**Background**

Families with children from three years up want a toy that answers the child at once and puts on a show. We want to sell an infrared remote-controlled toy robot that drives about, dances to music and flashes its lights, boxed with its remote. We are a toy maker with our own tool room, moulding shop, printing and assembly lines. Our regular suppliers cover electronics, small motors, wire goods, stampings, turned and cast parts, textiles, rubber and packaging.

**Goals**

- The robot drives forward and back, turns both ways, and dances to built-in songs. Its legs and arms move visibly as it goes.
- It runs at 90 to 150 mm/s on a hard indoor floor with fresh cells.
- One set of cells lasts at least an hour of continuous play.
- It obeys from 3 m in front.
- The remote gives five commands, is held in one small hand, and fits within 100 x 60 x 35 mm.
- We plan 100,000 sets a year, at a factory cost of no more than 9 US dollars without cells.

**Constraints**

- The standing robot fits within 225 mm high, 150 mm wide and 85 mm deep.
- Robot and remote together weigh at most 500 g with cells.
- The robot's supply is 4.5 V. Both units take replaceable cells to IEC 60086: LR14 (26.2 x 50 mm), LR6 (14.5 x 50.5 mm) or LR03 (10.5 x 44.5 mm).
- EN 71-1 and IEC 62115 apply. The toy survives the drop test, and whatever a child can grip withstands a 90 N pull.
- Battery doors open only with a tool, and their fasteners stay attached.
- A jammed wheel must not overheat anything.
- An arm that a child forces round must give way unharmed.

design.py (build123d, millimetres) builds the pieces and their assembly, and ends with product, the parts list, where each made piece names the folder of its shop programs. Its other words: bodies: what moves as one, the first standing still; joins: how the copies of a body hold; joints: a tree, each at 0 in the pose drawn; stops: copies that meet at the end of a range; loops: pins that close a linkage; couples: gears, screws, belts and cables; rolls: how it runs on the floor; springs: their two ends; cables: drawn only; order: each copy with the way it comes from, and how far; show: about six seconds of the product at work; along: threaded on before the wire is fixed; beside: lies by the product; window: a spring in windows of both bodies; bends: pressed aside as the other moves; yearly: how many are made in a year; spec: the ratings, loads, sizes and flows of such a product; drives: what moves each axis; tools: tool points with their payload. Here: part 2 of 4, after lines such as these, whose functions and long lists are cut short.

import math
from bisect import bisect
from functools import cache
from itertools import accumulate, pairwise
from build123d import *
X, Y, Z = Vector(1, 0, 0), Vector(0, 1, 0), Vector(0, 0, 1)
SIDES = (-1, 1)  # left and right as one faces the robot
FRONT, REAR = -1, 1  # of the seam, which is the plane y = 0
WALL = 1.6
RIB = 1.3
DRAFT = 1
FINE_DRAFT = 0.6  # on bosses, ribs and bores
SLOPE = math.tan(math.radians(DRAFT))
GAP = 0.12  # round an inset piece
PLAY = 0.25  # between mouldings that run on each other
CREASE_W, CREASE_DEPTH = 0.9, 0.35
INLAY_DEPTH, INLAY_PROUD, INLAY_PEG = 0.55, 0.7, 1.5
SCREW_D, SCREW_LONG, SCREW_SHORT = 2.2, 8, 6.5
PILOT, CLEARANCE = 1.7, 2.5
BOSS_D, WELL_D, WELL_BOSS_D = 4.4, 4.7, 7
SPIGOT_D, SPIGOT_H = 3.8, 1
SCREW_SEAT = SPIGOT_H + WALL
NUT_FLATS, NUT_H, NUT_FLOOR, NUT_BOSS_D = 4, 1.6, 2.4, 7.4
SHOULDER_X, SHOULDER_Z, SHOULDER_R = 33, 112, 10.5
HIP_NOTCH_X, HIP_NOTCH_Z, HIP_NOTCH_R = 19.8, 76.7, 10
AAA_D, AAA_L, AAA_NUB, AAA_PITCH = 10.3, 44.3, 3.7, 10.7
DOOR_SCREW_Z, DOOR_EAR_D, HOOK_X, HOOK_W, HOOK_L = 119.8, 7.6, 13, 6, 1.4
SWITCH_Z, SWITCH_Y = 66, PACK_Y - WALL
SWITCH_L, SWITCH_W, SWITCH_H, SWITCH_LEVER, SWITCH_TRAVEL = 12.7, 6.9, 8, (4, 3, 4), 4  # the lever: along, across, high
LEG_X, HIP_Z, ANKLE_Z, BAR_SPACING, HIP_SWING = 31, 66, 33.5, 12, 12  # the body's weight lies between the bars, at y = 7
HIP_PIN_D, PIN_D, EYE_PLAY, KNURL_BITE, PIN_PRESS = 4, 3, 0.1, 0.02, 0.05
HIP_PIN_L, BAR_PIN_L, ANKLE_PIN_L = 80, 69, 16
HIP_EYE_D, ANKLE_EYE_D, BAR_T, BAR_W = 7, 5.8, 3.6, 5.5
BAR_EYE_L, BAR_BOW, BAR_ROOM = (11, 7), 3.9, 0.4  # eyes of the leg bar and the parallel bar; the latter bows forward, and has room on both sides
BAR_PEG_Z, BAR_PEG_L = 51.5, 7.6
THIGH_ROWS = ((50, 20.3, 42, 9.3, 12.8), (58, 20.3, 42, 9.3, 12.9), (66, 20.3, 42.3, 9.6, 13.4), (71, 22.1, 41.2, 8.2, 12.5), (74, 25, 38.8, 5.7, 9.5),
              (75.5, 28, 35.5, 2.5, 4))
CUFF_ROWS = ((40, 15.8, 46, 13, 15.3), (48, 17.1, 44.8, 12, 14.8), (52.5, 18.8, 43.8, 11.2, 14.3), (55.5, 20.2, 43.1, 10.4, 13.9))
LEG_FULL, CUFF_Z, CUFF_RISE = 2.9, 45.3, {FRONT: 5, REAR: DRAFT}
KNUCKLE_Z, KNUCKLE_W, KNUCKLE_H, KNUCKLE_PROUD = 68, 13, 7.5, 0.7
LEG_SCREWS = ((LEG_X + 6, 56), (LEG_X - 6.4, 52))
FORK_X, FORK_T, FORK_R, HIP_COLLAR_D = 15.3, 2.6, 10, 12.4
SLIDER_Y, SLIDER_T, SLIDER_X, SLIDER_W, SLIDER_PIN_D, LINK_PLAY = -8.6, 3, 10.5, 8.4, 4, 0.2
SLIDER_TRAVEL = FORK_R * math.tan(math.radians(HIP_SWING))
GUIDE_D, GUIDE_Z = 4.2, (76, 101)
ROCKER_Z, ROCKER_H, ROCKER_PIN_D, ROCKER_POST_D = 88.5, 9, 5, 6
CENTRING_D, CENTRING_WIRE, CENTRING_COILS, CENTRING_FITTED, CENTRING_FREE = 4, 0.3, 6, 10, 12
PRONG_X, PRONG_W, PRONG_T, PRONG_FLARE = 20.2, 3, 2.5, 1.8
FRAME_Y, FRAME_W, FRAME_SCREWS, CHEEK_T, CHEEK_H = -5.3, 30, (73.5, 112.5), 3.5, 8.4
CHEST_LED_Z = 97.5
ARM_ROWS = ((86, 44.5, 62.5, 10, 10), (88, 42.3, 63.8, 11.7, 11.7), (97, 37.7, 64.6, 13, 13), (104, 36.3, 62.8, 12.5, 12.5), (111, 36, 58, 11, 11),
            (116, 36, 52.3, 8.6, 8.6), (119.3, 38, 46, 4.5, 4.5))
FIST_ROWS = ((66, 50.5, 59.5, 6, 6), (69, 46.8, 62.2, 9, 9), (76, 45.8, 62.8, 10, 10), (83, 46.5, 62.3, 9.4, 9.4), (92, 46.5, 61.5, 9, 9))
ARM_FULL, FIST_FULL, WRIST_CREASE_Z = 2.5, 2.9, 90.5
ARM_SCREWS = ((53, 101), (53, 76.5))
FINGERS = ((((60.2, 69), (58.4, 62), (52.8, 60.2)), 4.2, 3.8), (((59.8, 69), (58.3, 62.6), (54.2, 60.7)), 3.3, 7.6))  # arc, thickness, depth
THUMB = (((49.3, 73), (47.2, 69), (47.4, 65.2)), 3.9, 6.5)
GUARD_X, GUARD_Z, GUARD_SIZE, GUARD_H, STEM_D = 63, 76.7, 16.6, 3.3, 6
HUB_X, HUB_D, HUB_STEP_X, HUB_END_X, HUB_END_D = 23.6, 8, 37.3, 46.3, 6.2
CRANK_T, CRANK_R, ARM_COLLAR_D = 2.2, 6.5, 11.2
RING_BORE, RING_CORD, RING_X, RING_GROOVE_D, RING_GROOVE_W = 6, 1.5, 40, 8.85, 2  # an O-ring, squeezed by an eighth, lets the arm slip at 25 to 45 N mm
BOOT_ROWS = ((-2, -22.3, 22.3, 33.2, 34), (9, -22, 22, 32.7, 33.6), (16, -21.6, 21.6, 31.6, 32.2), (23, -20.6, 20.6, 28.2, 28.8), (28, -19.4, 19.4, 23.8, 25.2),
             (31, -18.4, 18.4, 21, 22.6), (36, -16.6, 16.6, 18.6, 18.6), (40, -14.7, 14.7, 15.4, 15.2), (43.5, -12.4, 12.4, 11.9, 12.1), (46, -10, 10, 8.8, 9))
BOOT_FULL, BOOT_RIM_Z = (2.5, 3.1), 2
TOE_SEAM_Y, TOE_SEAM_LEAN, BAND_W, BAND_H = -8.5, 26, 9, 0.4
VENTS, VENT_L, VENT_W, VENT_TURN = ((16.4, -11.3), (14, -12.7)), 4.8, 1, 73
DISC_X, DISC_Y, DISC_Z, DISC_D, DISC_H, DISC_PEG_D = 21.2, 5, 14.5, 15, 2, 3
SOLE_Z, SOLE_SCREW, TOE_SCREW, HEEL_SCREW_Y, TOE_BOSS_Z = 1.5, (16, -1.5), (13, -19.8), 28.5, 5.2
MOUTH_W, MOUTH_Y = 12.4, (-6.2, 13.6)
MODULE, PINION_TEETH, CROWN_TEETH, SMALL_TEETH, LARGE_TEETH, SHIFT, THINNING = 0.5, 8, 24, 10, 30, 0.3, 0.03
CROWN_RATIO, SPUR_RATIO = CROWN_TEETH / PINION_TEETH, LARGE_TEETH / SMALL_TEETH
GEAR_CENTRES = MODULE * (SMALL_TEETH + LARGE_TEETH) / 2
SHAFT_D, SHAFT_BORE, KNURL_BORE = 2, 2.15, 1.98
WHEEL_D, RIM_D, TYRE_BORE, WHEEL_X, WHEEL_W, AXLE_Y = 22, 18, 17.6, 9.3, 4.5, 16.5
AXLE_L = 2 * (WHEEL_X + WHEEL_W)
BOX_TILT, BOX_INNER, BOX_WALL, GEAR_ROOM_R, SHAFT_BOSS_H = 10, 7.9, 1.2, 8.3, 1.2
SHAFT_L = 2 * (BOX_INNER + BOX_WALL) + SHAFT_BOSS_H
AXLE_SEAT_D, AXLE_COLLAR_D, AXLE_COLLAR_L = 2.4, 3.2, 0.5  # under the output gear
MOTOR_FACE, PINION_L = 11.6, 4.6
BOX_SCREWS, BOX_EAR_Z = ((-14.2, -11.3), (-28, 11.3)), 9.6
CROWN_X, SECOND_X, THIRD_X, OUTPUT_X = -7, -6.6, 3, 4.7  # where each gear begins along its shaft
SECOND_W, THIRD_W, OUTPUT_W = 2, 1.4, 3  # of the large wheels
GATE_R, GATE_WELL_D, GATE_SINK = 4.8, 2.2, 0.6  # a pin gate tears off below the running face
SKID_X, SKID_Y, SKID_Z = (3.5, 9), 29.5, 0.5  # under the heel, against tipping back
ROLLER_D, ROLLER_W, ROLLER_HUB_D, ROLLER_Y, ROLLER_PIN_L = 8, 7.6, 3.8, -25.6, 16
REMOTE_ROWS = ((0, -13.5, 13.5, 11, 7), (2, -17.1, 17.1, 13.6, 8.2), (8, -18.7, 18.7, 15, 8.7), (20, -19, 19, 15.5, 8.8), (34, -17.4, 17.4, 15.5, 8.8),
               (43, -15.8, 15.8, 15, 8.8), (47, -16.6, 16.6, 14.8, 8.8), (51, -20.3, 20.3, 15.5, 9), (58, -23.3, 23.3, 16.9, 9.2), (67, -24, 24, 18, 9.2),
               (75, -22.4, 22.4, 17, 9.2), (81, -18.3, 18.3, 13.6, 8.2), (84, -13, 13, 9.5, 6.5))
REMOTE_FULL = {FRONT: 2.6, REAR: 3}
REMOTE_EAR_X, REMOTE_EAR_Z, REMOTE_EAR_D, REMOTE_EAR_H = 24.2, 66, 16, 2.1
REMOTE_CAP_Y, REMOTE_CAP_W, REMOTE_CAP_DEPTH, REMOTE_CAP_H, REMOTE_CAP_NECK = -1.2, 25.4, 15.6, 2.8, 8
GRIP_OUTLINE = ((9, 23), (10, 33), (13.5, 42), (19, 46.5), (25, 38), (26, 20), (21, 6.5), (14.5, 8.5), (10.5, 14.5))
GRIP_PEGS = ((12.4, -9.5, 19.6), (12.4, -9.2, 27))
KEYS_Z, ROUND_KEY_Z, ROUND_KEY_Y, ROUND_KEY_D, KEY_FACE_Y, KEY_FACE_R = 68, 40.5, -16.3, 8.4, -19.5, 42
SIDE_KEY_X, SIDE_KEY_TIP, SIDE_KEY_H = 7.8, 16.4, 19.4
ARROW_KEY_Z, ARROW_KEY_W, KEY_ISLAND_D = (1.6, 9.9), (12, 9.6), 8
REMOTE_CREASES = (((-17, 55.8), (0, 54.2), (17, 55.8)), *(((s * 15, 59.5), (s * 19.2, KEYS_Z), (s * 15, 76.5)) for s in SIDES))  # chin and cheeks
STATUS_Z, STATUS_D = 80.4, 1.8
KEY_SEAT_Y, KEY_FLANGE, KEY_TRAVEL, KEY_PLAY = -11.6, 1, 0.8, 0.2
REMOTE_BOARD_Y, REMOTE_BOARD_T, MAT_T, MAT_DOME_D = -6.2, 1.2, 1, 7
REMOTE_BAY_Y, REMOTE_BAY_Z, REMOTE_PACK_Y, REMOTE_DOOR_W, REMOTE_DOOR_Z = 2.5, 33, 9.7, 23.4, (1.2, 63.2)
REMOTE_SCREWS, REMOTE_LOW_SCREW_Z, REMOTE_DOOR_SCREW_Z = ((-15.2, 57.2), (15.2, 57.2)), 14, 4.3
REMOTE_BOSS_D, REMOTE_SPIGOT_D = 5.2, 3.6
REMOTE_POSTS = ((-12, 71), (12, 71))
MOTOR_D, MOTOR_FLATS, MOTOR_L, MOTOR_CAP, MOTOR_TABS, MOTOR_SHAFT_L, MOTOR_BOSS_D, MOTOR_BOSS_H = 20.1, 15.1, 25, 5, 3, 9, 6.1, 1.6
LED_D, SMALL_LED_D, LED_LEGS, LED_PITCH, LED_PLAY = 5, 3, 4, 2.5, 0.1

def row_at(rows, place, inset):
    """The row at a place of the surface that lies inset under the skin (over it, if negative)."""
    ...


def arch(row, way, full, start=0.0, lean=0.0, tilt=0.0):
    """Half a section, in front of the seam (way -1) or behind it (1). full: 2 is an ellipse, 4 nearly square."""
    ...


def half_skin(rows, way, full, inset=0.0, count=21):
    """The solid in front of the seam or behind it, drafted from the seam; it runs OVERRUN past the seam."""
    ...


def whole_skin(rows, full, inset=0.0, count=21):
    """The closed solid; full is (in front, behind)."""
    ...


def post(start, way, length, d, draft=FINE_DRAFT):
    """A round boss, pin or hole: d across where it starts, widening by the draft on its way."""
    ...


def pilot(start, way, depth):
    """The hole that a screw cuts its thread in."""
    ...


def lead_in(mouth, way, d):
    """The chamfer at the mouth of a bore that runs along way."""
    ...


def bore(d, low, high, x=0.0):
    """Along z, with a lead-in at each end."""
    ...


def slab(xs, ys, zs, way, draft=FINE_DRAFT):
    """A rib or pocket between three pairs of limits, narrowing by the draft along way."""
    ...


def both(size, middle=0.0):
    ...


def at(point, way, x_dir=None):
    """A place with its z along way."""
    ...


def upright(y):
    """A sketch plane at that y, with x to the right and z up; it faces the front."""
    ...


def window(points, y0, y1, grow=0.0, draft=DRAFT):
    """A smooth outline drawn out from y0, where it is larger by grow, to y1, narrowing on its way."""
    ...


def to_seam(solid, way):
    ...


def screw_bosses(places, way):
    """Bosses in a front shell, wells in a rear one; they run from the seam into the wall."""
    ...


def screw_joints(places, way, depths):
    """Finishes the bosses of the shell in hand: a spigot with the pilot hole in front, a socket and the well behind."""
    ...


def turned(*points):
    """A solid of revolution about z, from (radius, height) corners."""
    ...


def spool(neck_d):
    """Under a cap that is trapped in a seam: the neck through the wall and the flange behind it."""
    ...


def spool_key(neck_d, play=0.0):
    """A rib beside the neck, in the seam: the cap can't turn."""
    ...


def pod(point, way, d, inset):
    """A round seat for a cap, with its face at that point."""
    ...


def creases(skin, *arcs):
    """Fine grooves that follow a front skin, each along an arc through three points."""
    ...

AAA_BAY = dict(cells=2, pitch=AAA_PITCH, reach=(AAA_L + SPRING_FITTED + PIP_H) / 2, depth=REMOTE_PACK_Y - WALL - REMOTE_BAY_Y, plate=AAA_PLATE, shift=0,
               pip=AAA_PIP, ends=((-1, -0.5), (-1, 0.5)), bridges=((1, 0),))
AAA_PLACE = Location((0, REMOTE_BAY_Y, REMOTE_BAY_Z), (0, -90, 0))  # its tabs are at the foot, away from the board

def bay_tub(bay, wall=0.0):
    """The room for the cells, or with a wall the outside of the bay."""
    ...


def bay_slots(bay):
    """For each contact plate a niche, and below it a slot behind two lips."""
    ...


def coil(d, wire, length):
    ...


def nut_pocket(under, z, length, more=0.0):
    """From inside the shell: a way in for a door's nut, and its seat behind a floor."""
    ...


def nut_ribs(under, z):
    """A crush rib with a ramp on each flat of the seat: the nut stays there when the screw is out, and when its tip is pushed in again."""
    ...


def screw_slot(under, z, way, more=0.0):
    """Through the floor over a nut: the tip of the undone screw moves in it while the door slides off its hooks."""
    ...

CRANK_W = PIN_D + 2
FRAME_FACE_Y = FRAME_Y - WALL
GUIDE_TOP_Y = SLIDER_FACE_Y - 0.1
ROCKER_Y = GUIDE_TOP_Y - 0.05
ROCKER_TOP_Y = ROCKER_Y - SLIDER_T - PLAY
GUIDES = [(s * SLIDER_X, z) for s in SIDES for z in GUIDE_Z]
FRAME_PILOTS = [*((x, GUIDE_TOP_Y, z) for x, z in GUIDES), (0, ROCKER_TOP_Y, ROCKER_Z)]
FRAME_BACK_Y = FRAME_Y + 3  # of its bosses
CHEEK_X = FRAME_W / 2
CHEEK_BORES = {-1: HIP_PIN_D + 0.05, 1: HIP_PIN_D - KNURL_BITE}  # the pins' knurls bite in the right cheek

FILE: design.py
CENTRING_Y = (FRAME_FACE_Y + SLIDER_Y + SLIDER_T / 2) / 2


def centring_ends(side):
    return [(side * SLIDER_X, CENTRING_Y, z) for z in both(CENTRING_FITTED, ROCKER_Z)]


def centring_window(side, more=0.0):
    return post(Vector(centring_ends(side)[0]) - Z * more, Z, CENTRING_FITTED + 2 * more, CENTRING_D + 0.3 + 2 * more, 0)


def make_centring_spring():
    return coil(CENTRING_D, CENTRING_WIRE, CENTRING_FITTED)


def web(xs, way, *corners):
    """A rib between two limits of x, with an outline of (y, z) corners; it narrows by the draft along way."""
    ys, zs = zip(*corners)
    outline = Face(Wire.make_polygon([(min(xs) - 1, y, z) for y, z in corners]))
    return Solid.extrude(outline, X * (abs(xs[1] - xs[0]) + 2)) & slab(xs, (min(ys), max(ys))[::round(way.Y)], (min(zs) - 1, max(zs) + 1), way)


def cheek_bores(side):
    mouths = [(side * CHEEK_X, y, HIP_Z) for y in (0, BAR_SPACING)]
    return [post(mouth, X * -side, CHEEK_T + 0.5, CHEEK_BORES[side], 0) + lead_in(mouth, X * -side, CHEEK_BORES[side]) for mouth in mouths]


def make_hip_frame():
    foot, top, root = HIP_Z - CHEEK_H / 2, GUIDE_Z[1] + 7, FRAME_Y - 0.5
    shelf = (HIP_Z + HIP_PIN_D / 2 + 0.3, HIP_Z + CHEEK_H / 2 - 0.2)
    cheeks = [slab((s * CHEEK_X, s * (CHEEK_X - CHEEK_T)), (root, BAR_SPACING + CHEEK_H / 2), both(CHEEK_H, HIP_Z), Y) for s in SIDES]
    with BuildPart() as frame:
        with BuildSketch(upright(FRAME_Y)):
            with Locations((0, (foot + top) / 2)):
                RectangleRounded(FRAME_W + 0.2, top - foot + 0.2, 1)
            with Locations((0, top)):
                SlotCenterToCenter(2 * (FRAME_SCREWS[1] - top), 8, rotation=90)
            with Locations(*[(0, z) for z in FRAME_SCREWS]):
                Circle(CLEARANCE / 2, mode=Mode.SUBTRACT)
        extrude(amount=WALL)
        add([cheek.fillet(CHEEK_H / 2 - 0.5, cheek.edges().filter_by(Axis.X).group_by(Axis.Y)[-1]) for cheek in cheeks])
        # ribs: a gusset from each cheek, a shelf between the cheeks, one across the top and one behind the rocker
        add([web(both(WALL, s * (CHEEK_X - 1.2)), Y, (root, shelf[0]), (BAR_SPACING - 3, shelf[0]), (BAR_SPACING - 3, shelf[1] + 2), (FRAME_BACK_Y, top - 1), (root, top - 0.8))
             for s in SIDES])
        add([slab(both(FRAME_W - CHEEK_T), (root, BAR_SPACING - 4), shelf, Y), slab(both(FRAME_W - 2), (root, FRAME_BACK_Y + 1), (top - 1.8, top - 0.2), Y),
             slab(both(WALL), (root, FRAME_BACK_Y + 1), (FRAME_SCREWS[0] + 3, CHEST_LED_Z - 3.5), Y)])
        # two fingers stand behind the switch and keep it in its pocket
        add([slab((s * 4.2, s * 6.4), (BAR_SPACING - 5, SWITCH_Y - SWITCH_H - 0.05), (shelf[0] + 0.15, shelf[1] - 0.2), Y) for s in SIDES])
        add([post((0, FRAME_Y + 2, z), -Y, 2.5, BOSS_D + 3) - post((0, FRAME_Y, z), Y, 2, BOSS_D + 0.1, 8) - post((0, FRAME_Y, z), -Y, 1, CLEARANCE, 0)
             for z in FRAME_SCREWS])  # sockets for the torso's posts
        add([slab(both(CENTRING_D + 2 * RIB + 0.3, s * SLIDER_X), (root, CENTRING_Y + CENTRING_D / 2 + RIB), both(CENTRING_FITTED + 2 * RIB, ROCKER_Z), Y) for s in SIDES])
        add([post((x, GUIDE_TOP_Y, z), Y, 3.5, GUIDE_D - 0.05) for x, z in GUIDES] + [post((x, FRAME_BACK_Y, z), -Y, 3.5, BOSS_D) for x, z in GUIDES])
        add([post((0, ROCKER_Y, ROCKER_Z), Y, 3.5, ROCKER_POST_D + 1.4), post((0, ROCKER_TOP_Y, ROCKER_Z), Y, 3.5, ROCKER_POST_D - 0.05)])
        add(post((0, FRAME_FACE_Y - 1.5, CHEST_LED_Z), Y, 2, LED_D + 2 * RIB))
        add([pilot((x, y, z), Y, 8.5 if x else 7) for x, y, z in FRAME_PILOTS], mode=Mode.SUBTRACT)
        add(post((0, FRAME_Y, CHEST_LED_Z), -Y, 5, LED_D + LED_PLAY, 0), mode=Mode.SUBTRACT)
        add([cut for s in SIDES for cut in (*cheek_bores(s), centring_window(s))], mode=Mode.SUBTRACT)
    return frame.part


def make_slider_right():
    inner, outer, foot = SLIDER_X - SLIDER_W / 2, SLIDER_X + SLIDER_W / 2, HIP_Z - 3
    arm, reach, gap = GUIDE_Z[1] + 7, PRONG_X + PRONG_W + 0.1, (PIN_D + LINK_PLAY) / 2
    top, heel, tip = SHOULDER_Z + gap + PRONG_T + 0.3, ROCKER_Z + 7.5, CRANK_R + 3.6
    prong = ((CRANK_R - 2.2, gap - 0.02), (CRANK_R + 0.5, gap + 0.02), (tip, gap + PRONG_FLARE), (tip, gap + PRONG_T))  # y, and z from the crank
    with BuildPart() as slider:
        with BuildSketch(upright(SLIDER_Y + SLIDER_T / 2)) as plate:
            Polygon((inner, foot + 4), (inner + 3, foot), (outer, foot), (outer, GUIDE_Z[0] + 1), (outer + 3, GUIDE_Z[0] + 6), (outer + 3, heel - 4), (reach, heel - 1),
                    (reach, top), (PRONG_X - 0.8, top), (PRONG_X - 0.8, arm + 2), (PRONG_X - 2.8, arm), (inner, arm), align=None)
            fillet(plate.vertices(), 1)
            with Locations(*[(SLIDER_X, z) for z in GUIDE_Z]):
                SlotCenterToCenter(2 * (SLIDER_TRAVEL + PLAY), GUIDE_D + LINK_PLAY, rotation=90, mode=Mode.SUBTRACT)
        extrude(amount=SLIDER_T)
        add(post((outer - 4, -FORK_R, HIP_Z), X, FORK_X + FORK_T - outer + 3.9, SLIDER_PIN_D, 0))  # for the leg's fork
        add(post((SLIDER_X, ROCKER_TOP_Y, ROCKER_Z), Y, 4, ROCKER_PIN_D - 0.05))
        # a gusset carries the fork for the shoulder's crank; its prongs flare to find the pin
        add(web((PRONG_X, PRONG_X + PRONG_W), Y, (SLIDER_Y, heel), (CRANK_R - 1, SHOULDER_Z - gap - PRONG_T - 0.3), *[(y, SHOULDER_Z - z) for y, z in reversed(prong)],
                *[(y, SHOULDER_Z + z) for y, z in prong], (SLIDER_Y, top - 0.05)))
        add(centring_window(1), mode=Mode.SUBTRACT)
    return slider.part


def make_slider_left():
    return mirror(make_slider_right(), Plane.YZ)


def make_rocker():
    with BuildPart() as rocker:
        with BuildSketch():
            SlotOverall(2 * SLIDER_X + ROCKER_H + 0.6, ROCKER_H)
            Circle(ROCKER_POST_D / 2 + 2.6)
            Circle((ROCKER_POST_D + LINK_PLAY) / 2, mode=Mode.SUBTRACT)
            with Locations(*[(s * SLIDER_X, 0) for s in SIDES]):
                SlotCenterToCenter(0.6, ROCKER_PIN_D + LINK_PLAY, mode=Mode.SUBTRACT)
        extrude(amount=SLIDER_T)
    return rocker.part


def make_shoulder_hub():
    """About z, from the crank's inner face outward; the crank points to +y."""
    step, end = HUB_STEP_X - HUB_X, HUB_END_X - HUB_X
    with BuildPart() as hub:
        with BuildSketch():
            Circle(HUB_D / 2 + 1.2)
            with Locations((0, CRANK_R / 2)):
                SlotCenterToCenter(CRANK_R, CRANK_W, rotation=90)
        extrude(amount=CRANK_T)
        add(post((0, 0, CRANK_T), Z, step - CRANK_T, HUB_D, -FINE_DRAFT))
        add(post((0, 0, step), Z, end - step, HUB_END_D + 0.09, -FINE_DRAFT))
        add(post((0, CRANK_R, 0), -Z, HUB_X - PRONG_X, PIN_D, -FINE_DRAFT))
        add([post((0, 0, 0), Z, step - WALL, HUB_D - 2 * WALL, -FINE_DRAFT), pilot((0, 0, end), -Z, 12)], mode=Mode.SUBTRACT)
    return hub.part


def rod(d, length):
    """Cut from steel wire, along z from 0."""
    with BuildPart() as pin:
        Cylinder(d / 2, length, align=(Align.CENTER, Align.CENTER, Align.MIN))
        chamfer(pin.edges().filter_by(GeomType.CIRCLE), d / 10)
    return pin.part


def make_hip_pin():
    """Knurled in the frame's right cheek, as is the bar pin."""
    return rod(HIP_PIN_D, HIP_PIN_L)


def make_bar_pin():
    return rod(HIP_PIN_D, BAR_PIN_L)


# ---------------------------------------------------------------- arms


def arm_body(way, inset=0.0):
    socket = post((SHOULDER_X, -2 * way, SHOULDER_Z), Y * way, 20, 2 * (SHOULDER_R + 0.3 + inset), DRAFT)
    hand = half_skin(FIST_ROWS, way, FIST_FULL, inset, 13).fuse(pod((GUARD_X, 0, GUARD_Z), X, GUARD_SIZE - 1.4, inset))
    return half_skin(ARM_ROWS, way, ARM_FULL, inset, 17).fuse(hand) - socket


def digit(arc, thickness, depth, way):
    """A curled finger, standing out from the seam."""
    wires = []
    for y, less in ((-way, 0), (way * (depth - 0.8), 0.3), (way * depth, 1.6)):
        with BuildSketch(upright(y)) as outline:
            SlotArc(Edge.make_three_point_arc(*arc), thickness - less)
        wires.append(outline.sketch.face().outer_wire())
    return Solid.make_loft(wires, ruled=True)


def arm_openings(more=0.0):
    bore = post((HUB_STEP_X - 0.1, 0, SHOULDER_Z), X, HUB_END_X - HUB_STEP_X + 0.3, HUB_END_D + 0.09 + PLAY + 2 * more, -FINE_DRAFT)
    groove = post((RING_X - RING_GROOVE_W / 2 - more, 0, SHOULDER_Z), X, RING_GROOVE_W + 2 * more, RING_GROOVE_D + 2 * more, 0)
    return [bore, groove, post((GUARD_X - 2.5, 0, GUARD_Z), X, 3.5, STEM_D + 0.1 + 2 * more, 0), spool_key(STEM_D, 0.05 + more).moved(at((GUARD_X, 0, GUARD_Z), X, Z))]


def arm_shell(way):
    digits = [digit(*finger, way) for finger in FINGERS] + ([digit(*THUMB, way)] if way == FRONT else [])
    collar = post((HUB_STEP_X + 0.1, 0, SHOULDER_Z), X, SHOULDER_X + SHOULDER_R + 0.7 - HUB_STEP_X, ARM_COLLAR_D, 0)
    thrust = slab((SHOULDER_X + SHOULDER_R, HUB_END_X + 0.05), (way * 14, -way * 2), both(ARM_COLLAR_D + 3.4, SHOULDER_Z), Y * -way)
    with BuildPart() as shell:
        add(to_seam(arm_body(way).fuse(*digits, collar), way))
        add(arm_body(way, WALL).cut(*screw_bosses(ARM_SCREWS, way), thrust), mode=Mode.SUBTRACT)
        add(slab((36, 68), (-way, 16 * way), both(CREASE_W, WRIST_CREASE_Z), Y, 0) - half_skin(ARM_ROWS, way, ARM_FULL, CREASE_DEPTH, 17), mode=Mode.SUBTRACT)
        add(arm_openings(), mode=Mode.SUBTRACT)
        screw_joints(ARM_SCREWS, way, (10.5, 8))
    return shell.part


@cache
def make_arm_front_right():
    return arm_shell(FRONT)


@cache
def make_arm_rear_right():
    return arm_shell(REAR)


def make_arm_front_left():
    return mirror(make_arm_front_right(), Plane.YZ)


def make_arm_rear_left():
    return mirror(make_arm_rear_right(), Plane.YZ)


def cushion(width, depth, height, full):
    """A low cap with a rounded back, standing on z = 0."""
    shape = ((0.03, 1), (0.3 * height, 0.98), (0.7 * height, 0.8), (0.93 * height, 0.5), (height, 0.25))
    return whole_skin(tuple((z, -width / 2 * f, width / 2 * f, depth / 2 * f, depth / 2 * f) for z, f in shape), (full, full), 0, 13)


def make_hand_guard():
    with BuildPart() as guard:
        add(cushion(GUARD_SIZE, GUARD_SIZE, GUARD_H, 3.6))
        add([spool(STEM_D), spool_key(STEM_D)])
        add(post((0, 0, GUARD_H - 2), -Z, 6, STEM_D - 2 * RIB - 0.1), mode=Mode.SUBTRACT)
    return guard.part


# ---------------------------------------------------------------- legs


def leg_body(way, inset=0.0):
    return half_skin(THIGH_ROWS, way, LEG_FULL, inset, 17).fuse(half_skin(CUFF_ROWS, way, LEG_FULL, inset, 9))


def cuff_plane(way, lift=0.0):
    rise = math.radians(CUFF_RISE[way])
    return Plane((LEG_X, 0, CUFF_Z + lift), x_dir=X, z_dir=(0, -way * math.sin(rise), math.cos(rise)))


def leg_openings(way, more=0.0):
    holes = [post((FORK_X - 1, 0, HIP_Z), X, HIP_PIN_L / 2 + 0.4 - FORK_X + 1, HIP_PIN_D + EYE_PLAY + 2 * more, 0),
             post((LEG_X - BAR_PEG_L / 2 - 0.1, 0, BAR_PEG_Z), X, BAR_PEG_L + 0.2, PIN_D - 0.04 + 2 * more, 0)]
    if way == REAR:  # a slot for the motor's wires and the bar pin, and a window for the parallel bar's eye, on which its edges stop the stride
        travel = 2 * BAR_SPACING * math.sin(math.radians(HIP_SWING))
        holes += [slab((HIP_NOTCH_X - 1, LEG_X), (-1, BAR_SPACING + 4), both(travel + HIP_PIN_D + 0.8, HIP_Z), Y),
                  slab(both(BAR_EYE_L[1] + 2 * BAR_ROOM + 0.2, LEG_X), (BAR_SPACING - 4, BAR_SPACING + 4), both(travel + HIP_EYE_D + 0.1, HIP_Z), Y)]
    return holes


def leg_fork():
    """Behind the torso's wall: it keeps the leg on its pin and lifts the slider."""
    tip, gap = -FORK_R - 2.2, SLIDER_PIN_D + LINK_PLAY
    edge = ((1, 7.1), (-4, 7), (2 - FORK_R, 6.3), (tip, 3.9))
    with BuildPart() as fork:
        add(web((FORK_X, FORK_X + FORK_T), -Y, *[(y, HIP_Z + z) for y, z in edge], *[(y, HIP_Z - z) for y, z in reversed(edge)]))
        with BuildSketch(Plane.YZ.offset(FORK_X)):
            with Locations((0.1 - FORK_R - gap / 2, HIP_Z)):
                SlotCenterToCenter(gap, gap)
        extrude(amount=FORK_T, mode=Mode.SUBTRACT)
    return fork.part


def knuckle():
    """Two raised pads on the front of the thigh, with a seam between them."""
    with BuildSketch(upright(-3)) as pads:
        with Locations((LEG_X, KNUCKLE_Z)):
            RectangleRounded(KNUCKLE_W, KNUCKLE_H, 2)
            Rectangle(CREASE_W, KNUCKLE_H, mode=Mode.SUBTRACT)
    return [Solid.extrude(pad, -Y * 10) & half_skin(THIGH_ROWS, FRONT, LEG_FULL, -KNUCKLE_PROUD, 17) for pad in pads.sketch.faces()]


def leg_shell(way):
    side = BAR_T / 2 + (-0.05 if way == FRONT else BAR_ROOM)  # the front ribs clamp the leg bar; the parallel bar swings free between the rear ones
    clamps = [slab((LEG_X + s * side, LEG_X + s * (side + RIB + 0.4)), (way * 16, -way * 2), both(6.4, BAR_PEG_Z), Y * -way) for s in SIDES]
    seat = slab((HIP_PIN_L / 2 - 2, 46), (way * 14, -way * 2), both(HIP_PIN_D + 3.4, HIP_Z), Y * -way)
    with BuildPart() as shell:
        add(leg_body(way).split(cuff_plane(way)))
        if way == FRONT:
            add([leg_fork(), post((FORK_X + 1, 0, HIP_Z), X, HIP_NOTCH_X + 3.4 - FORK_X, HIP_COLLAR_D, 0), *knuckle()])
        split(bisect_by=Plane.XZ, keep=Keep.TOP if way == FRONT else Keep.BOTTOM)
        add(leg_body(way, WALL).cut(*screw_bosses(LEG_SCREWS, way), *clamps, seat), mode=Mode.SUBTRACT)
        add(leg_openings(way), mode=Mode.SUBTRACT)
        screw_joints(LEG_SCREWS, way, (7, 8.5))
    return shell.part


@cache
def make_leg_front_right():
    return leg_shell(FRONT)


@cache
def make_leg_rear_right():
    return leg_shell(REAR)


def make_leg_front_left():
    return mirror(make_leg_front_right(), Plane.YZ)


def make_leg_rear_left():
    return mirror(make_leg_rear_right(), Plane.YZ)


BAR_L = HIP_Z - ANKLE_Z


def bar(eye_length, outline, peg=False):
    """Along x from its ankle eye, with y toward the front and the eyes along z."""
    eyes = ((0, ANKLE_EYE_D, PIN_D), (BAR_L, HIP_EYE_D, HIP_PIN_D))
    with BuildPart() as link:
        with BuildSketch():
            Polygon(*outline, align=None)
        extrude(amount=BAR_T / 2, both=True)
        add([post((x, 0, 0), Z * s, eye_length / 2, d, -FINE_DRAFT) for x, d, pin in eyes for s in SIDES])
        if peg:  # clamped between the leg's shells
            add(post((BAR_PEG_Z - ANKLE_Z, 0, -BAR_PEG_L / 2), Z, BAR_PEG_L, PIN_D, 0))
        add([cut for x, d, pin in eyes for cut in bore(pin + EYE_PLAY, *both(eye_length), x)], mode=Mode.SUBTRACT)
    return link.part


def make_leg_bar():
    rear, front = both(BAR_W)
    return bar(BAR_EYE_L[0], ((0, rear), (BAR_L, rear), (BAR_L, front), (0, front)), peg=True)


def make_parallel_bar():
    """It bows forward, so that it lies inside the leg and the boot's mouth."""
    rear, front = both(BAR_W, BAR_BOW)
    return bar(BAR_EYE_L[1], ((0, -2.5), (7, rear), (BAR_L, rear), (BAR_L + 1.5, 2.9), (BAR_L - 2.5, front), (6, front), (-0.8, 2.5)))


# ---------------------------------------------------------------- boots

SOLE_TOP = SOLE_Z + WALL
BOX_OUTER = BOX_INNER + BOX_WALL
ROLLER_Z = ROLLER_D / 2
ROLLER_RIB_X = ROLLER_W / 2 + 0.3


def boot_skin(inset=0.0):
    return whole_skin(BOOT_ROWS, BOOT_FULL, inset)


def toe_seam(back=0.0):
    """The plane between toe cap and upper; it faces the heel."""
    lean = math.radians(TOE_SEAM_LEAN)
    return Plane((0, TOE_SEAM_Y, BOOT_RIM_Z), x_dir=X, z_dir=(0, math.cos(lean), math.sin(lean))).offset(back)


def disc_seats(more=0.0):
    return [post((s * DISC_X, DISC_Y, DISC_Z), X * s, 3 + more, DISC_D + 0.2,
                 DRAFT).fuse(post((s * (DISC_X + 1), DISC_Y, DISC_Z), X * -s, 3.5, DISC_PEG_D + 0.1, 0)) for s in SIDES]


def make_boot_upper():
    x, y = SOLE_SCREW
    bosses = [post((s * x, y, BOX_EAR_Z + WALL), Z, 30, BOSS_D) for s in SIDES] + [slab((s * x, s * 24), both(RIB, y), (BOX_EAR_Z + WALL + 0.5, 36), -Z)
        for s in SIDES]
    pads = [slab((s * (DISC_X - WALL - 0.1), s * 30), both(DISC_D + 1, DISC_Y), (DISC_Z - DISC_D / 2 - 1, 30), -Z) for s in SIDES]
    heel = [post((0, HEEL_SCREW_Y, TOE_BOSS_Z), Z, 26, BOSS_D), slab(both(RIB + 0.3), (HEEL_SCREW_Y, 36), (24, TOE_BOSS_Z + 0.5), -Z)]
    with BuildPart() as upper:
        add(boot_skin())
        add(boot_skin(-BAND_H).split(toe_seam(BAND_W), Keep.BOTTOM))  # the band round the toe cap
        add([post((s * (DISC_X - 2), DISC_Y, DISC_Z), X * s, 2.2, DISC_D - 0.4, 0) for s in SIDES])
        split(bisect_by=toe_seam(0.05))
        split(bisect_by=Plane.XY.offset(BOOT_RIM_Z))
        add(boot_skin(WALL).cut(*bosses, *pads, *heel), mode=Mode.SUBTRACT)
        with BuildSketch(Plane.XY.offset(BOOT_ROWS[-1][0] + 1)):  # the mouth for the bars, under the leg's cuff
            with Locations((0, sum(MOUTH_Y) / 2)):
                RectangleRounded(MOUTH_W, MOUTH_Y[1] - MOUTH_Y[0], 2.5)
        extrude(amount=-9, taper=-DRAFT, mode=Mode.SUBTRACT)
        with BuildSketch(Plane.XY.offset(BOOT_ROWS[-1][0])) as vents:  # blind
            with Locations(*VENTS):
                SlotOverall(VENT_L, VENT_W, rotation=VENT_TURN)
            mirror(about=Plane.YZ)
        add(extrude(vents.sketch, -22, mode=Mode.PRIVATE) - boot_skin(INLAY_DEPTH), mode=Mode.SUBTRACT)
        add(disc_seats(), mode=Mode.SUBTRACT)
        add([*(pilot((s * x, y, BOX_EAR_Z + WALL), Z, 15) for s in SIDES), pilot((0, HEEL_SCREW_Y, TOE_BOSS_Z), Z, 13)], mode=Mode.SUBTRACT)
    return upper.part


def make_toe_cap():
    x, y = TOE_SCREW
    keepers = [slab((s * (ROLLER_RIB_X - 0.2), s * (ROLLER_RIB_X + RIB + 0.15)), (ROLLER_Y + 0.8, -36), (ROLLER_Z + SHAFT_D / 2 + 0.05, 28), -Z) for s in SIDES]
    with BuildPart() as toe:
        add(boot_skin())
        split(bisect_by=toe_seam(-0.05), keep=Keep.BOTTOM)
        split(bisect_by=Plane.XY.offset(BOOT_RIM_Z))
        add(boot_skin(WALL).cut(*[post((s * x, y, TOE_BOSS_Z), Z, 26, BOSS_D) for s in SIDES], *keepers), mode=Mode.SUBTRACT)
        add([pilot((s * x, y, TOE_BOSS_Z), Z, 13) for s in SIDES], mode=Mode.SUBTRACT)
    return toe.part


SOLE_WELLS = [(s * x, y, top) for (x, y), top in ((SOLE_SCREW, BOX_EAR_Z), (TOE_SCREW, TOE_BOSS_Z)) for s in SIDES] + [(0, HEEL_SCREW_Y, TOE_BOSS_Z)]


def sole_wells(more=0.0):
    return [post((x, y, top - WALL + more), -Z, top, WELL_D + 2 * more) for x, y, top in SOLE_WELLS]

def make_sole():
    row = [SOLE_Z, *row_at(BOOT_ROWS, SOLE_TOP, WALL + 0.15)[1:]]
    plan = Face(Wire([arch(row, FRONT, BOOT_FULL[0]), arch(row, REAR, BOOT_FULL[1])]))
    rest = (BOX_PLACE * Location((-MOTOR_FACE - MOTOR_L + 2, -MOTOR_FLATS / 2 - 0.1 - BOX_WALL, 0))).position
    with BuildPart() as sole:
        extrude(plan, WALL, dir=Z)
        add([post((x, y, top), -Z, top - SOLE_TOP + 0.2, WELL_BOSS_D - 0.2) for x, y, top in SOLE_WELLS])
        add([slab((s * ROLLER_RIB_X, s * (ROLLER_PIN_L / 2 + RIB)), both(5, ROLLER_Y), (SOLE_TOP - 0.5, ROLLER_Z + SHAFT_D / 2), Z) for s in SIDES])
        add(slab(both(2 * BOX_INNER + 1), (rest.Y, rest.Y + RIB), (SOLE_TOP - 0.5, rest.Z), Z))  # under the gearbox's nose
        add([slab([s * x for x in SKID_X], both(RIB, SKID_Y), (SOLE_Z + 0.5, SKID_Z), -Z, 3) for s in SIDES])
        with BuildSketch(Plane.XY.offset(SOLE_Z)):
            with Locations((0, AXLE_Y)):
                RectangleRounded(AXLE_L + 1.2, 16.8, 1)
            with Locations((0, ROLLER_Y)):
                Rectangle(2 * ROLLER_RIB_X - 0.1, ROLLER_D + 0.4)
        extrude(amount=WALL, mode=Mode.SUBTRACT)
        add(slab(both(ROLLER_PIN_L + 0.3), both(SHAFT_BORE, ROLLER_Y), (ROLLER_Z - SHAFT_D / 2, ROLLER_Z + 2), -Z, 0), mode=Mode.SUBTRACT)
        add(sole_wells(), mode=Mode.SUBTRACT)
        add([post((x, y, top), -Z, 3, CLEARANCE, 0) for x, y, top in SOLE_WELLS], mode=Mode.SUBTRACT)
    return sole.part


def make_ankle_disc():
    r = DISC_D / 2
    with BuildPart() as disc:
        add(turned((0, 0), (r, 0), (r - 0.05, 0.9), (r - 0.9, DISC_H - 0.2), (r - 2.2, DISC_H), (r - 2.8, DISC_H - 0.7), (r - 4, DISC_H - 0.7),
                   (r - 4.6, DISC_H - 0.1), (0, DISC_H)))
        add(post((0, 0, 0), -Z, 2.6, DISC_PEG_D, 0))
        chamfer(disc.edges().group_by(Axis.Z)[0], 0.3)
    return disc.part


def make_roller():
    with BuildPart() as roller:
        add([post((0, 0, 0), Z * s, ROLLER_W / 2 - GATE_SINK, ROLLER_D, -2) for s in SIDES])
        Cylinder(ROLLER_HUB_D / 2, ROLLER_W)  # only the hub runs against the sole and the toe cap
        add(post((0, 0, -ROLLER_W), Z, 2 * ROLLER_W, SHAFT_BORE, 0), mode=Mode.SUBTRACT)
    return roller.part


# ---------------------------------------------------------------- drive
# The gearbox is drawn about its upper shaft: x along the motor toward the heel, y up, z across the boot.

TILT = math.radians(BOX_TILT)
BOX_PLACE = Location(Plane((0, AXLE_Y - GEAR_CENTRES * math.sin(TILT), WHEEL_D / 2 + GEAR_CENTRES * math.cos(TILT)),
                           x_dir=(0, math.cos(TILT), math.sin(TILT)), z_dir=X))
ANKLE_EYES = [(BOX_PLACE.inverse() * Location((0, y, ANKLE_Z))).position for y in (0, BAR_SPACING)]
CROWN_BACK, CROWN_ROOT, CROWN_TIP, CROWN_RADII = -4, -2.8, -1.7, (5.8, 6.5)
MOTOR_ROOM = MOTOR_FLATS + 0.2


def box_outline(z, grow):
    with BuildSketch(Plane.XY.offset(z)) as outline:
        with Locations((0, -GEAR_CENTRES / 2)):
            SlotCenterToCenter(GEAR_CENTRES, 2 * (GEAR_ROOM_R + grow), rotation=90)
        with Locations((-3, 0)):
            Rectangle(MOTOR_FACE + MOTOR_L + 0.1 - 3 + grow, MOTOR_ROOM + 2 * grow, align=(Align.MAX, Align.CENTER))
    return outline.sketch.face().outer_wire()


def box_body(side, grow):
    """A half of the gearbox, or with grow 0 the room in it."""
    depth = BOX_INNER + grow
    return Solid.make_loft([box_outline(0 if grow else -side, grow + 0.05), box_outline(side * depth, grow + 0.05 - depth * SLOPE * 0.7)], ruled=True)


def box_lug(z, way, thickness, grow=0.0, draft=0):
    """The cheek that carries the ankle pins."""
    (front, rear), wires = ANKLE_EYES, []
    for level, more in ((z, 0), (z + way.Z * thickness, thickness * math.tan(math.radians(draft)))):
        foot, rim = MOTOR_ROOM / 2 - more, 3.6 + grow + more
        with BuildSketch(Plane.XY.offset(level)) as lug:
            Polygon((front.X - 3.4 - rim, foot), (rear.X + rim, foot), (rear.X + rim, rear.Y + rim), (front.X - rim, front.Y + rim), align=None)
            fillet(lug.vertices().sort_by(Axis.Y)[-2:], 3 + more)
        wires.append(lug.sketch.face().outer_wire())
    return Solid.make_loft(wires, ruled=True)


def gearbox_half(side):
    out, rear = Z * side, -MOTOR_FACE - MOTOR_L
    ear_y, ear_tip = SOLE_SCREW[1], SOLE_SCREW[0] + 2.4
    ear = slab((side * (BOX_OUTER - 0.5), side * ear_tip), both(6, ear_y), (BOX_EAR_Z - 0.07, BOX_EAR_Z + WALL + 0.07), X * side)
    ear -= slab((side * (SOLE_SCREW[0] - CLEARANCE / 2), side * 22), both(CLEARANCE + 0.2, ear_y), both(6, BOX_EAR_Z), X * -side)
    lug_height = WALL if side < 0 else SCREW_LONG - WALL + 1
    # under the cheek the wall is drawn the other way
    pad = Solid.make_loft([box_outline(0, BOX_WALL + 0.09), box_outline(side * (BOX_INNER + 0.5), BOX_WALL + 0.19)], ruled=True)
    pad &= box_lug(side * BOX_OUTER, -out, BOX_OUTER, -0.05, -DRAFT)
    # the ankle pins are tight in both halves; the gears are stacked in the case, on its shaft and the axle
    seats = [((e.X, e.Y, side * (length / 2 + 0.15)), PIN_D - PIN_PRESS, ANKLE_PIN_L / 2 + 0.1) for e, length in zip(ANKLE_EYES, BAR_EYE_L)]
    seats += [((0, 0, BOX_INNER if side > 0 else CROWN_X - 0.1), KNURL_BORE if side > 0 else SHAFT_D + 0.05, BOX_OUTER + SHAFT_BOSS_H),
              ((0, -GEAR_CENTRES, BOX_INNER if side > 0 else SECOND_X - 0.1), SHAFT_BORE, BOX_OUTER)]
    with BuildPart() as half:
        add(box_body(side, BOX_WALL))
        add([box_lug(side * BOX_OUTER, -out, BOX_WALL), pad])
        add(slab(both(ANKLE_EYE_D - 1.4, ANKLE_EYES[1].X), (MOTOR_ROOM / 2, ANKLE_EYES[1].Y), (side * (BAR_EYE_L[1] / 2 + 0.15), side * (BOX_INNER + 0.1)), -out))
        add([post((e.X, e.Y, side * (length / 2 + 0.15)), out, BOX_INNER - length / 2, ANKLE_EYE_D - 0.2) for e, length in zip(ANKLE_EYES, BAR_EYE_L)])
        add([post((x, y, 0), out, lug_height, BOSS_D + 0.6, -FINE_DRAFT) for x, y in BOX_SCREWS])
        add([slab(both(3.4, x), (y, math.copysign(MOTOR_ROOM / 2 + 0.5, y)), (0, side * (lug_height - 0.1)), out) for x, y in BOX_SCREWS])
        add(ear.moved(BOX_PLACE.inverse()))
        add(box_body(side, 0), mode=Mode.SUBTRACT)
        add(slab((-MOTOR_FACE - 0.05, -MOTOR_FACE + BOX_WALL + 0.1), both(MOTOR_ROOM + 1), (side * (BOX_INNER + 0.2), 0), -out))  # the motor's seat
        if side < 0:
            add([post((0, y, x - 0.1), out, BOX_INNER + x + 0.3, BOSS_D) for y, x in ((0, CROWN_X), (-GEAR_CENTRES, SECOND_X))])
        else:  # a boss holds the shaft square while the gears go on
            add(post((0, 0, BOX_OUTER), Z, SHAFT_BOSS_H, BOSS_D, -DRAFT))
        add(post((-MOTOR_FACE - 1, 0, 0), X, 4, MOTOR_BOSS_D + 0.1, 0), mode=Mode.SUBTRACT)
        add(slab((rear - 0.1, -MOTOR_FACE - 0.05), both(12.6), (side * 4, side * 20), out, 0), mode=Mode.SUBTRACT)  # the can's round side
        add(slab((rear - 3, rear + 1), both(6.8), (-side, side * (BOX_INNER - 0.4)), out), mode=Mode.SUBTRACT)  # rear bearing and terminals
        for mouth, d, end in seats:
            add([post((*mouth[:2], 0), out, end, d, 0), lead_in(mouth, out, d)], mode=Mode.SUBTRACT)
        add([post((x, y, 0), out, 3, CLEARANCE, 0) if side < 0 else pilot((x, y, 0), out, 8) for x, y in BOX_SCREWS], mode=Mode.SUBTRACT)
    return half.part


def make_gearbox_cover():
    return gearbox_half(-1)


def make_gearbox_case():
    return gearbox_half(1)


def teeth(count, shift, z, addendum=1):
    """Involute teeth of 20 degrees, with a tooth on +x."""
    pitch, angle = MODULE * count / 2, math.radians(20)
    base, tip, root = pitch * math.cos(angle), pitch + MODULE * (addendum + shift), pitch - MODULE * (1.25 - shift)
    involute = lambda r: math.tan(a := math.acos(min(base / r, 1))) - a
    half = lambda r: (math.pi / 2 + 2 * shift * math.tan(angle) - THINNING / MODULE) / count + involute(pitch) - involute(r)
    start, edges = max(base, root), []
    for k in range(count):
        at = lambda r, side, k=k: (r * math.cos(turn := 2 * math.pi * k / count + side * half(r)), r * math.sin(turn), z)
        for side in SIDES:
            edges.append(Edge.make_three_point_arc(at(start, side), at((start + tip) / 2, side), at(tip, side)))
            if root < start:
                edges.append(Edge.make_line(at(root, side), at(start, side)))
        edges += [Edge.make_line(at(tip, -1), at(tip, 1)), Edge.make_line(at(root, 1), at(root, -1, k + 1))]
    return Face(Wire(edges))


def gate_well(face_z):
    """In the face of a gear, round its pin gate."""
    return post((GATE_R, 0, face_z), Z, GATE_SINK, GATE_WELL_D, -10)


def make_motor_pinion():
    with BuildPart() as pinion:
        extrude(teeth(PINION_TEETH, SHIFT, 0, 0.85), PINION_L, dir=Z)
        add(bore(KNURL_BORE, 0, PINION_L), mode=Mode.SUBTRACT)
    return pinion.part


def crown_tooth():
    """On +x. At each radius it is the rack that rolls with the pinion there."""
    wires, angle = [], math.radians(20)
    pinion = MODULE * PINION_TEETH / 2
    for r in CROWN_RADII:
        rolling = r / CROWN_RATIO
        lean = math.acos(pinion * math.cos(angle) / rolling)
        taken = 2 * rolling * ((math.pi / 2 + 2 * SHIFT * math.tan(angle)) / PINION_TEETH + math.tan(angle) - angle - math.tan(lean) + lean)
        half = lambda z: (2 * math.pi * r / CROWN_TEETH - taken - 0.1) / 2 - (z + rolling) * math.tan(lean)
        wires.append(Wire.make_polygon([(r, s * half(z), z) for s, z in ((-1, CROWN_ROOT - 0.02), (-1, CROWN_TIP), (1, CROWN_TIP), (1, CROWN_ROOT - 0.02))]))
    return Solid.make_loft(wires, ruled=True)


def make_crown_gear():
    with BuildPart() as gear:
        extrude(teeth(SMALL_TEETH, SHIFT, CROWN_X), CROWN_BACK - CROWN_X, dir=Z)
        add(post((0, 0, CROWN_BACK), Z, CROWN_ROOT - CROWN_BACK, 2 * CROWN_RADII[1] + 0.1, 0))
        with PolarLocations(0, CROWN_TEETH):
            add(crown_tooth())
        add(post((0, 0, CROWN_ROOT), Z, THIRD_X - 0.1 - CROWN_ROOT, 4.4, -FINE_DRAFT))
        add(bore(SHAFT_BORE, CROWN_X, THIRD_X - 0.1), mode=Mode.SUBTRACT)
    return gear.part


def make_second_gear():
    with BuildPart() as gear:
        extrude(teeth(LARGE_TEETH, -SHIFT, SECOND_X), SECOND_W, dir=Z)
        add(post((0, 0, THIRD_X - 0.3), -Z, THIRD_X - 0.3 - SECOND_X - SECOND_W, MODULE * (SMALL_TEETH + 2 + 2 * SHIFT)))
        extrude(teeth(SMALL_TEETH, SHIFT, THIRD_X - 0.3), OUTPUT_X - THIRD_X + 0.2, dir=Z)
        add(bore(SHAFT_BORE, SECOND_X, OUTPUT_X - 0.1), mode=Mode.SUBTRACT)
    return gear.part


def make_third_gear():
    with BuildPart() as gear:
        extrude(teeth(LARGE_TEETH, -SHIFT, THIRD_X), THIRD_W, dir=Z)
        extrude(teeth(SMALL_TEETH, SHIFT, THIRD_X + THIRD_W), BOX_INNER - 0.15 - THIRD_X - THIRD_W, dir=Z)
        add(bore(SHAFT_BORE, THIRD_X, BOX_INNER - 0.15), mode=Mode.SUBTRACT)
        add(gate_well(THIRD_X), mode=Mode.SUBTRACT)
    return gear.part


def make_output_gear():
    with BuildPart() as gear:
        extrude(teeth(LARGE_TEETH, -SHIFT, OUTPUT_X), OUTPUT_W, dir=Z)
        add(post((0, 0, OUTPUT_X), Z, AXLE_COLLAR_L, AXLE_COLLAR_D + 0.1, 0), mode=Mode.SUBTRACT)
        add(bore(AXLE_SEAT_D - KNURL_BITE, OUTPUT_X + AXLE_COLLAR_L, OUTPUT_X + OUTPUT_W), mode=Mode.SUBTRACT)
        add(gate_well(OUTPUT_X), mode=Mode.SUBTRACT)
    return gear.part


def axle_profile():
    """(radius, length) corners: the output gear passes the wheel's knurl freely, and is pressed on a thicker seat against a collar."""
    r, point, seat, collar, start = SHAFT_D / 2, SHAFT_D / 10, AXLE_SEAT_D / 2, AXLE_COLLAR_D / 2, AXLE_L / 2 + OUTPUT_X
    return ((0, 0), (r - point, 0), (r, point), (r, start), (collar, start), (collar, start + AXLE_COLLAR_L), (seat, start + AXLE_COLLAR_L),
            (seat, start + OUTPUT_W - point), (r, start + OUTPUT_W), (r, AXLE_L - point), (r - point, AXLE_L), (0, AXLE_L))


def make_axle():
    """Knurled under the output gear and the wheels, which are pressed flush with its ends."""
    with BuildPart() as axle:
        with BuildSketch(Plane.XZ):
            Polygon(*axle_profile(), align=None)
        revolve(axis=Axis.Z)
    return axle.part


def make_gear_shaft():
    """Knurled in the gearbox case."""
    return rod(SHAFT_D, SHAFT_L)


WHEEL_HUB, TYRE_SEAT = SHAFT_BOSS_H + 0.2, 2  # the hub keeps the wheel off the case's boss
BEAD_Z, BEAD_W, BEAD_H = (TYRE_SEAT + WHEEL_W) / 2, 0.9, 0.6  # a bead round the rim lies in a groove of the tyre, and holds it both ways


def bead(seat_d):
    return post((0, 0, BEAD_Z - BEAD_W / 2), Z, BEAD_W, seat_d + 2 * BEAD_H, 0)


def make_wheel():
    r = RIM_D / 2
    with BuildPart() as wheel:
        add(turned((0, 0), (2.4, 0), (2.5, WHEEL_HUB), (r - 0.02, WHEEL_HUB), (r + 0.02, BEAD_Z), (r - 0.02, WHEEL_W), (0, WHEEL_W)))
        add(bead(RIM_D))
        add(turned((2.3, WHEEL_W), (2.4, WHEEL_HUB + RIB), (r - RIB - 0.1, WHEEL_HUB + RIB), (r - RIB, WHEEL_W)), mode=Mode.SUBTRACT)
        add(bore(KNURL_BORE, 0, WHEEL_W), mode=Mode.SUBTRACT)
    return wheel.part


def make_tyre():
    with BuildPart() as tyre:
        with BuildSketch(Plane.XY.offset(TYRE_SEAT)):
            Circle(WHEEL_D / 2)
            Circle(TYRE_BORE / 2, mode=Mode.SUBTRACT)
        extrude(amount=WHEEL_W - TYRE_SEAT)
        fillet(tyre.edges().filter_by(GeomType.CIRCLE).group_by(Edge.radius)[-1], 0.7)
        add(bead(TYRE_BORE), mode=Mode.SUBTRACT)
    return tyre.part


# ---------------------------------------------------------------- remote

REMOTE_TOP = REMOTE_ROWS[-1][0]
REMOTE_FACE_Y = REMOTE_BOARD_Y - REMOTE_BOARD_T
REMOTE_DOOR_Y = REMOTE_PACK_Y - WALL
REMOTE_SEAT_Y = REMOTE_BOARD_Y + SCREW_SEAT
LOW_SEAT_Y = REMOTE_BAY_Y - AAA_PITCH / 2 - RIB
MAT_H = REMOTE_FACE_Y - KEY_SEAT_Y - KEY_FLANGE + 0.1  # a tenth proud: the domes press the keys out
EMITTER_Z = REMOTE_TOP + REMOTE_CAP_H - WALL


def remote_skin(way, inset=0.0):
    return half_skin(REMOTE_ROWS, way, REMOTE_FULL[way], inset, 33)


def remote_body(way, inset=0.0):
    return remote_skin(way, inset).fuse(*[pod((s * REMOTE_EAR_X, 0, REMOTE_EAR_Z), X * s, REMOTE_EAR_D + 0.4, inset) for s in SIDES])


def remote_openings(more=0.0):
    ears = [post((s * (REMOTE_EAR_X - 2.5), 0, REMOTE_EAR_Z), X * s, 3.5, STEM_D + 0.1 + 2 * more, 0) for s in SIDES]
    return [post((0, 0, REMOTE_TOP - 2.5), Z, 3.5, REMOTE_CAP_NECK + 0.1 + 2 * more, 0),
            spool_key(REMOTE_CAP_NECK, 0.05 + more).moved(Location(Z * REMOTE_TOP)), *ears]


def key_outline(kind, y, grow):
    """About the middle of the key field: the right one of the side keys, the upper arrow, or the round key."""
    with BuildSketch(upright(y)) as outline:
        if kind == "round":
            Circle(ROUND_KEY_D / 2 + grow)
        elif kind == "side":
            with BuildLine():
                corner = SIDE_KEY_H / 2 + grow
                Spline((SIDE_KEY_X - grow, corner), (SIDE_KEY_TIP + grow, 0), (SIDE_KEY_X - grow, -corner), tangents=((1, -0.25), (0, -1), (-1, -0.25)))
                Line((SIDE_KEY_X - grow, -corner), (SIDE_KEY_X - grow, corner))
            make_face()
        else:
            (low, high), (wide, narrow) = ARROW_KEY_Z, ARROW_KEY_W
            Polygon((-wide / 2 - grow, low - grow), (wide / 2 + grow, low - grow), (narrow / 2 + grow, high + grow), (-narrow / 2 - grow, high + grow), align=None)
            Circle(KEY_ISLAND_D / 2 - grow, mode=Mode.SUBTRACT)
        if kind != "round":
            fillet(outline.vertices(), 0.7)
    return outline.sketch.face().outer_wire()


def key_prism(kind, y0, y1, grow):
    return Solid.make_loft([key_outline(kind, y0, grow), key_outline(kind, y1, grow - abs(y1 - y0) * SLOPE * 0.7)], ruled=True)


KEYS = [("arrow", Location((0, 0, KEYS_Z))), ("arrow", Location((0, 0, KEYS_Z), (0, 180, 0))), ("side", Location((0, 0, KEYS_Z), (0, 180, 0))),
        ("side", Location((0, 0, KEYS_Z))), ("round", Location((0, 0, ROUND_KEY_Z)))]


def key(kind, face_y):
    with BuildPart() as cap:
        add(key_prism(kind, KEY_SEAT_Y + 0.5, KEY_FACE_Y - 1, 0))
        add(Solid.make_sphere(KEY_FACE_R, Plane((0, face_y + KEY_FACE_R, 0), x_dir=Y)), mode=Mode.INTERSECT)
        add(key_prism(kind, KEY_SEAT_Y + KEY_FLANGE, KEY_SEAT_Y, 0.75))
        add([post((x, KEY_SEAT_Y + KEY_FLANGE, z), -Y, depth, d, -DRAFT) for x, z, d, depth in KEY_CORES[kind]], mode=Mode.SUBTRACT)
    return cap.part


KEY_CORES = {"arrow": [(s * 2.5, 6.8, 3, 6.6) for s in SIDES], "side": [*((11, s * 4, 3.8, 5.2) for s in SIDES), (12.4, 0, 2.6, 5.2)],
             "round": [(0, 0, 3.2, 4.2)]}  # x, z, across, deep


def make_arrow_key():
    return key("arrow", KEY_FACE_Y)


def make_side_key():
    return key("side", KEY_FACE_Y)


def make_round_key():
    return key("round", ROUND_KEY_Y)


def grip_outline(side, grow=0.0):
    outline = window(GRIP_OUTLINE, -22, 2, grow + 0.3) if grow else window(GRIP_OUTLINE, 2, -22, 0, FINE_DRAFT)
    return outline if side > 0 else outline.mirror(Plane.YZ)


def make_remote_front():
    posts = [post((x, REMOTE_FACE_Y, z), -Y, 12, REMOTE_BOSS_D) for x, z in REMOTE_SCREWS] + [post((0, LOW_SEAT_Y - RIB, REMOTE_LOW_SCREW_Z), -Y, 12, BOSS_D)]
    spigot = REMOTE_BOARD_Y + SPIGOT_H - 0.1
    guides = [post((0, KEY_SEAT_Y, ROUND_KEY_Z), -Y, 6, ROUND_KEY_D + 3.2)]
    with BuildSketch(upright(KEY_SEAT_Y)) as field:
        with Locations((0, KEYS_Z)):
            RectangleRounded(2 * SIDE_KEY_TIP + 3.4, SIDE_KEY_H + 3.8, 9.5)
            Circle(KEY_ISLAND_D / 2 - WALL, mode=Mode.SUBTRACT)
    guides.append(extrude(field.sketch, 9, taper=-DRAFT))
    with BuildPart() as shell:
        add(to_seam(remote_body(FRONT), FRONT))
        add(remote_body(FRONT, WALL).cut(*posts, *guides), mode=Mode.SUBTRACT)
        add([post((x, spigot, z), -Y, spigot - REMOTE_FACE_Y + 0.2, REMOTE_SPIGOT_D - 0.3, 3) for x, z in REMOTE_SCREWS])  # they locate board and rear shell
        add(remote_openings(), mode=Mode.SUBTRACT)
        add(creases(remote_skin, *REMOTE_CREASES), mode=Mode.SUBTRACT)
        add([key_prism(kind, KEY_SEAT_Y + 0.5, KEY_FACE_Y - 1, KEY_PLAY).moved(place) for kind, place in KEYS], mode=Mode.SUBTRACT)
        add([grip_outline(s, GAP) - remote_skin(FRONT, INLAY_DEPTH) for s in SIDES], mode=Mode.SUBTRACT)
        add([post((s * x, y + 1, z), -Y, 10, INLAY_PEG + 0.2, 0) for x, y, z in GRIP_PEGS for s in SIDES], mode=Mode.SUBTRACT)
        add(post((0, -9, STATUS_Z), -Y, 9, STATUS_D, 0), mode=Mode.SUBTRACT)
        add([pilot((x, spigot, z), -Y, 7.2) for x, z in REMOTE_SCREWS] + [pilot((0, LOW_SEAT_Y - RIB, REMOTE_LOW_SCREW_Z), -Y, 8.5)], mode=Mode.SUBTRACT)
    return shell.part


def remote_wells(more=0.0):
    return [post((x, REMOTE_SEAT_Y - more, z), Y, 20, WELL_D + 2 * more)
            for x, z in REMOTE_SCREWS] + [post((0, LOW_SEAT_Y - more, REMOTE_LOW_SCREW_Z), Y, 5, WELL_D + 2 * more)]


def make_remote_rear():
    low, high = REMOTE_DOOR_Z
    pack = slab(both(REMOTE_DOOR_W + 2.8), (2, REMOTE_PACK_Y), (low - 0.6, high + 3.5), Y, DRAFT)
    ledge = slab(both(REMOTE_DOOR_W + 2.6), (REMOTE_DOOR_Y - RIB, 12), (0, high + 1.2), -Y)
    x, z = REMOTE_SCREWS[1]
    well = post((x, REMOTE_BOARD_Y, z), Y, 20, WELL_BOSS_D)
    bosses = [well, well.mirror(Plane.YZ)] + [post((x, REMOTE_BOARD_Y, z), Y, 20, 2.6) for x, z in REMOTE_POSTS]
    bosses += [post((0, 0.5, REMOTE_DOOR_SCREW_Z), Y, 9, NUT_BOSS_D), post((0, LOW_SEAT_Y - RIB, REMOTE_LOW_SCREW_Z), Y, 3, WELL_BOSS_D)]
    bosses += [bay_tub(AAA_BAY, WALL).moved(AAA_PLACE), slab(both(RIB), (REMOTE_BOARD_Y, -3.5), both(8, ROUND_KEY_Z), -Y)]
    with BuildPart() as shell:
        add(to_seam(remote_body(REAR).fuse(pack.fillet(2, [e for e in pack.edges() if abs(e.tangent_at(0).Y) > 0.9])), REAR))
        add(remote_body(REAR, WALL).cut(ledge, *bosses), mode=Mode.SUBTRACT)
        add([boss.split(upright(0), Keep.TOP) for boss in bosses if boss.bounding_box().min.Y < 0])  # they reach into the front shell
        add(remote_openings(), mode=Mode.SUBTRACT)
        add([cut.moved(AAA_PLACE) for cut in (bay_tub(AAA_BAY), *bay_slots(AAA_BAY))], mode=Mode.SUBTRACT)
        with BuildSketch(upright(REMOTE_DOOR_Y)):  # rebate for the door, open at the foot
            with Locations((0, high + 0.1)):
                RectangleRounded(REMOTE_DOOR_W + 0.3, 70, 1.6, align=(Align.CENTER, Align.MAX))
        extrude(amount=-3, mode=Mode.SUBTRACT)
        add([slab(both(HOOK_W + 0.8), (5, REMOTE_DOOR_Y + 1), (high - RIB - HOOK_L - 0.4, high + 0.1), Y),
             slab(both(HOOK_W + 0.6), (5, REMOTE_DOOR_Y - 0.2), (high - 1, high + HOOK_L + 0.3), Y)], mode=Mode.SUBTRACT)
        add(remote_wells(), mode=Mode.SUBTRACT)
        add([post((x, -8, z), Y, 6, CLEARANCE, 0) for x, z in (*REMOTE_SCREWS, (0, REMOTE_LOW_SCREW_Z))], mode=Mode.SUBTRACT)
        add([post((x, REMOTE_BOARD_Y + SPIGOT_H, z), -Y, SPIGOT_H, REMOTE_SPIGOT_D - 0.15, 8) for x, z in REMOTE_SCREWS], mode=Mode.SUBTRACT)
        add([nut_pocket(REMOTE_DOOR_Y, REMOTE_DOOR_SCREW_Z, 11), screw_slot(REMOTE_DOOR_Y, REMOTE_DOOR_SCREW_Z, -1)], mode=Mode.SUBTRACT)
        add(nut_ribs(REMOTE_DOOR_Y, REMOTE_DOOR_SCREW_Z))
    return shell.part
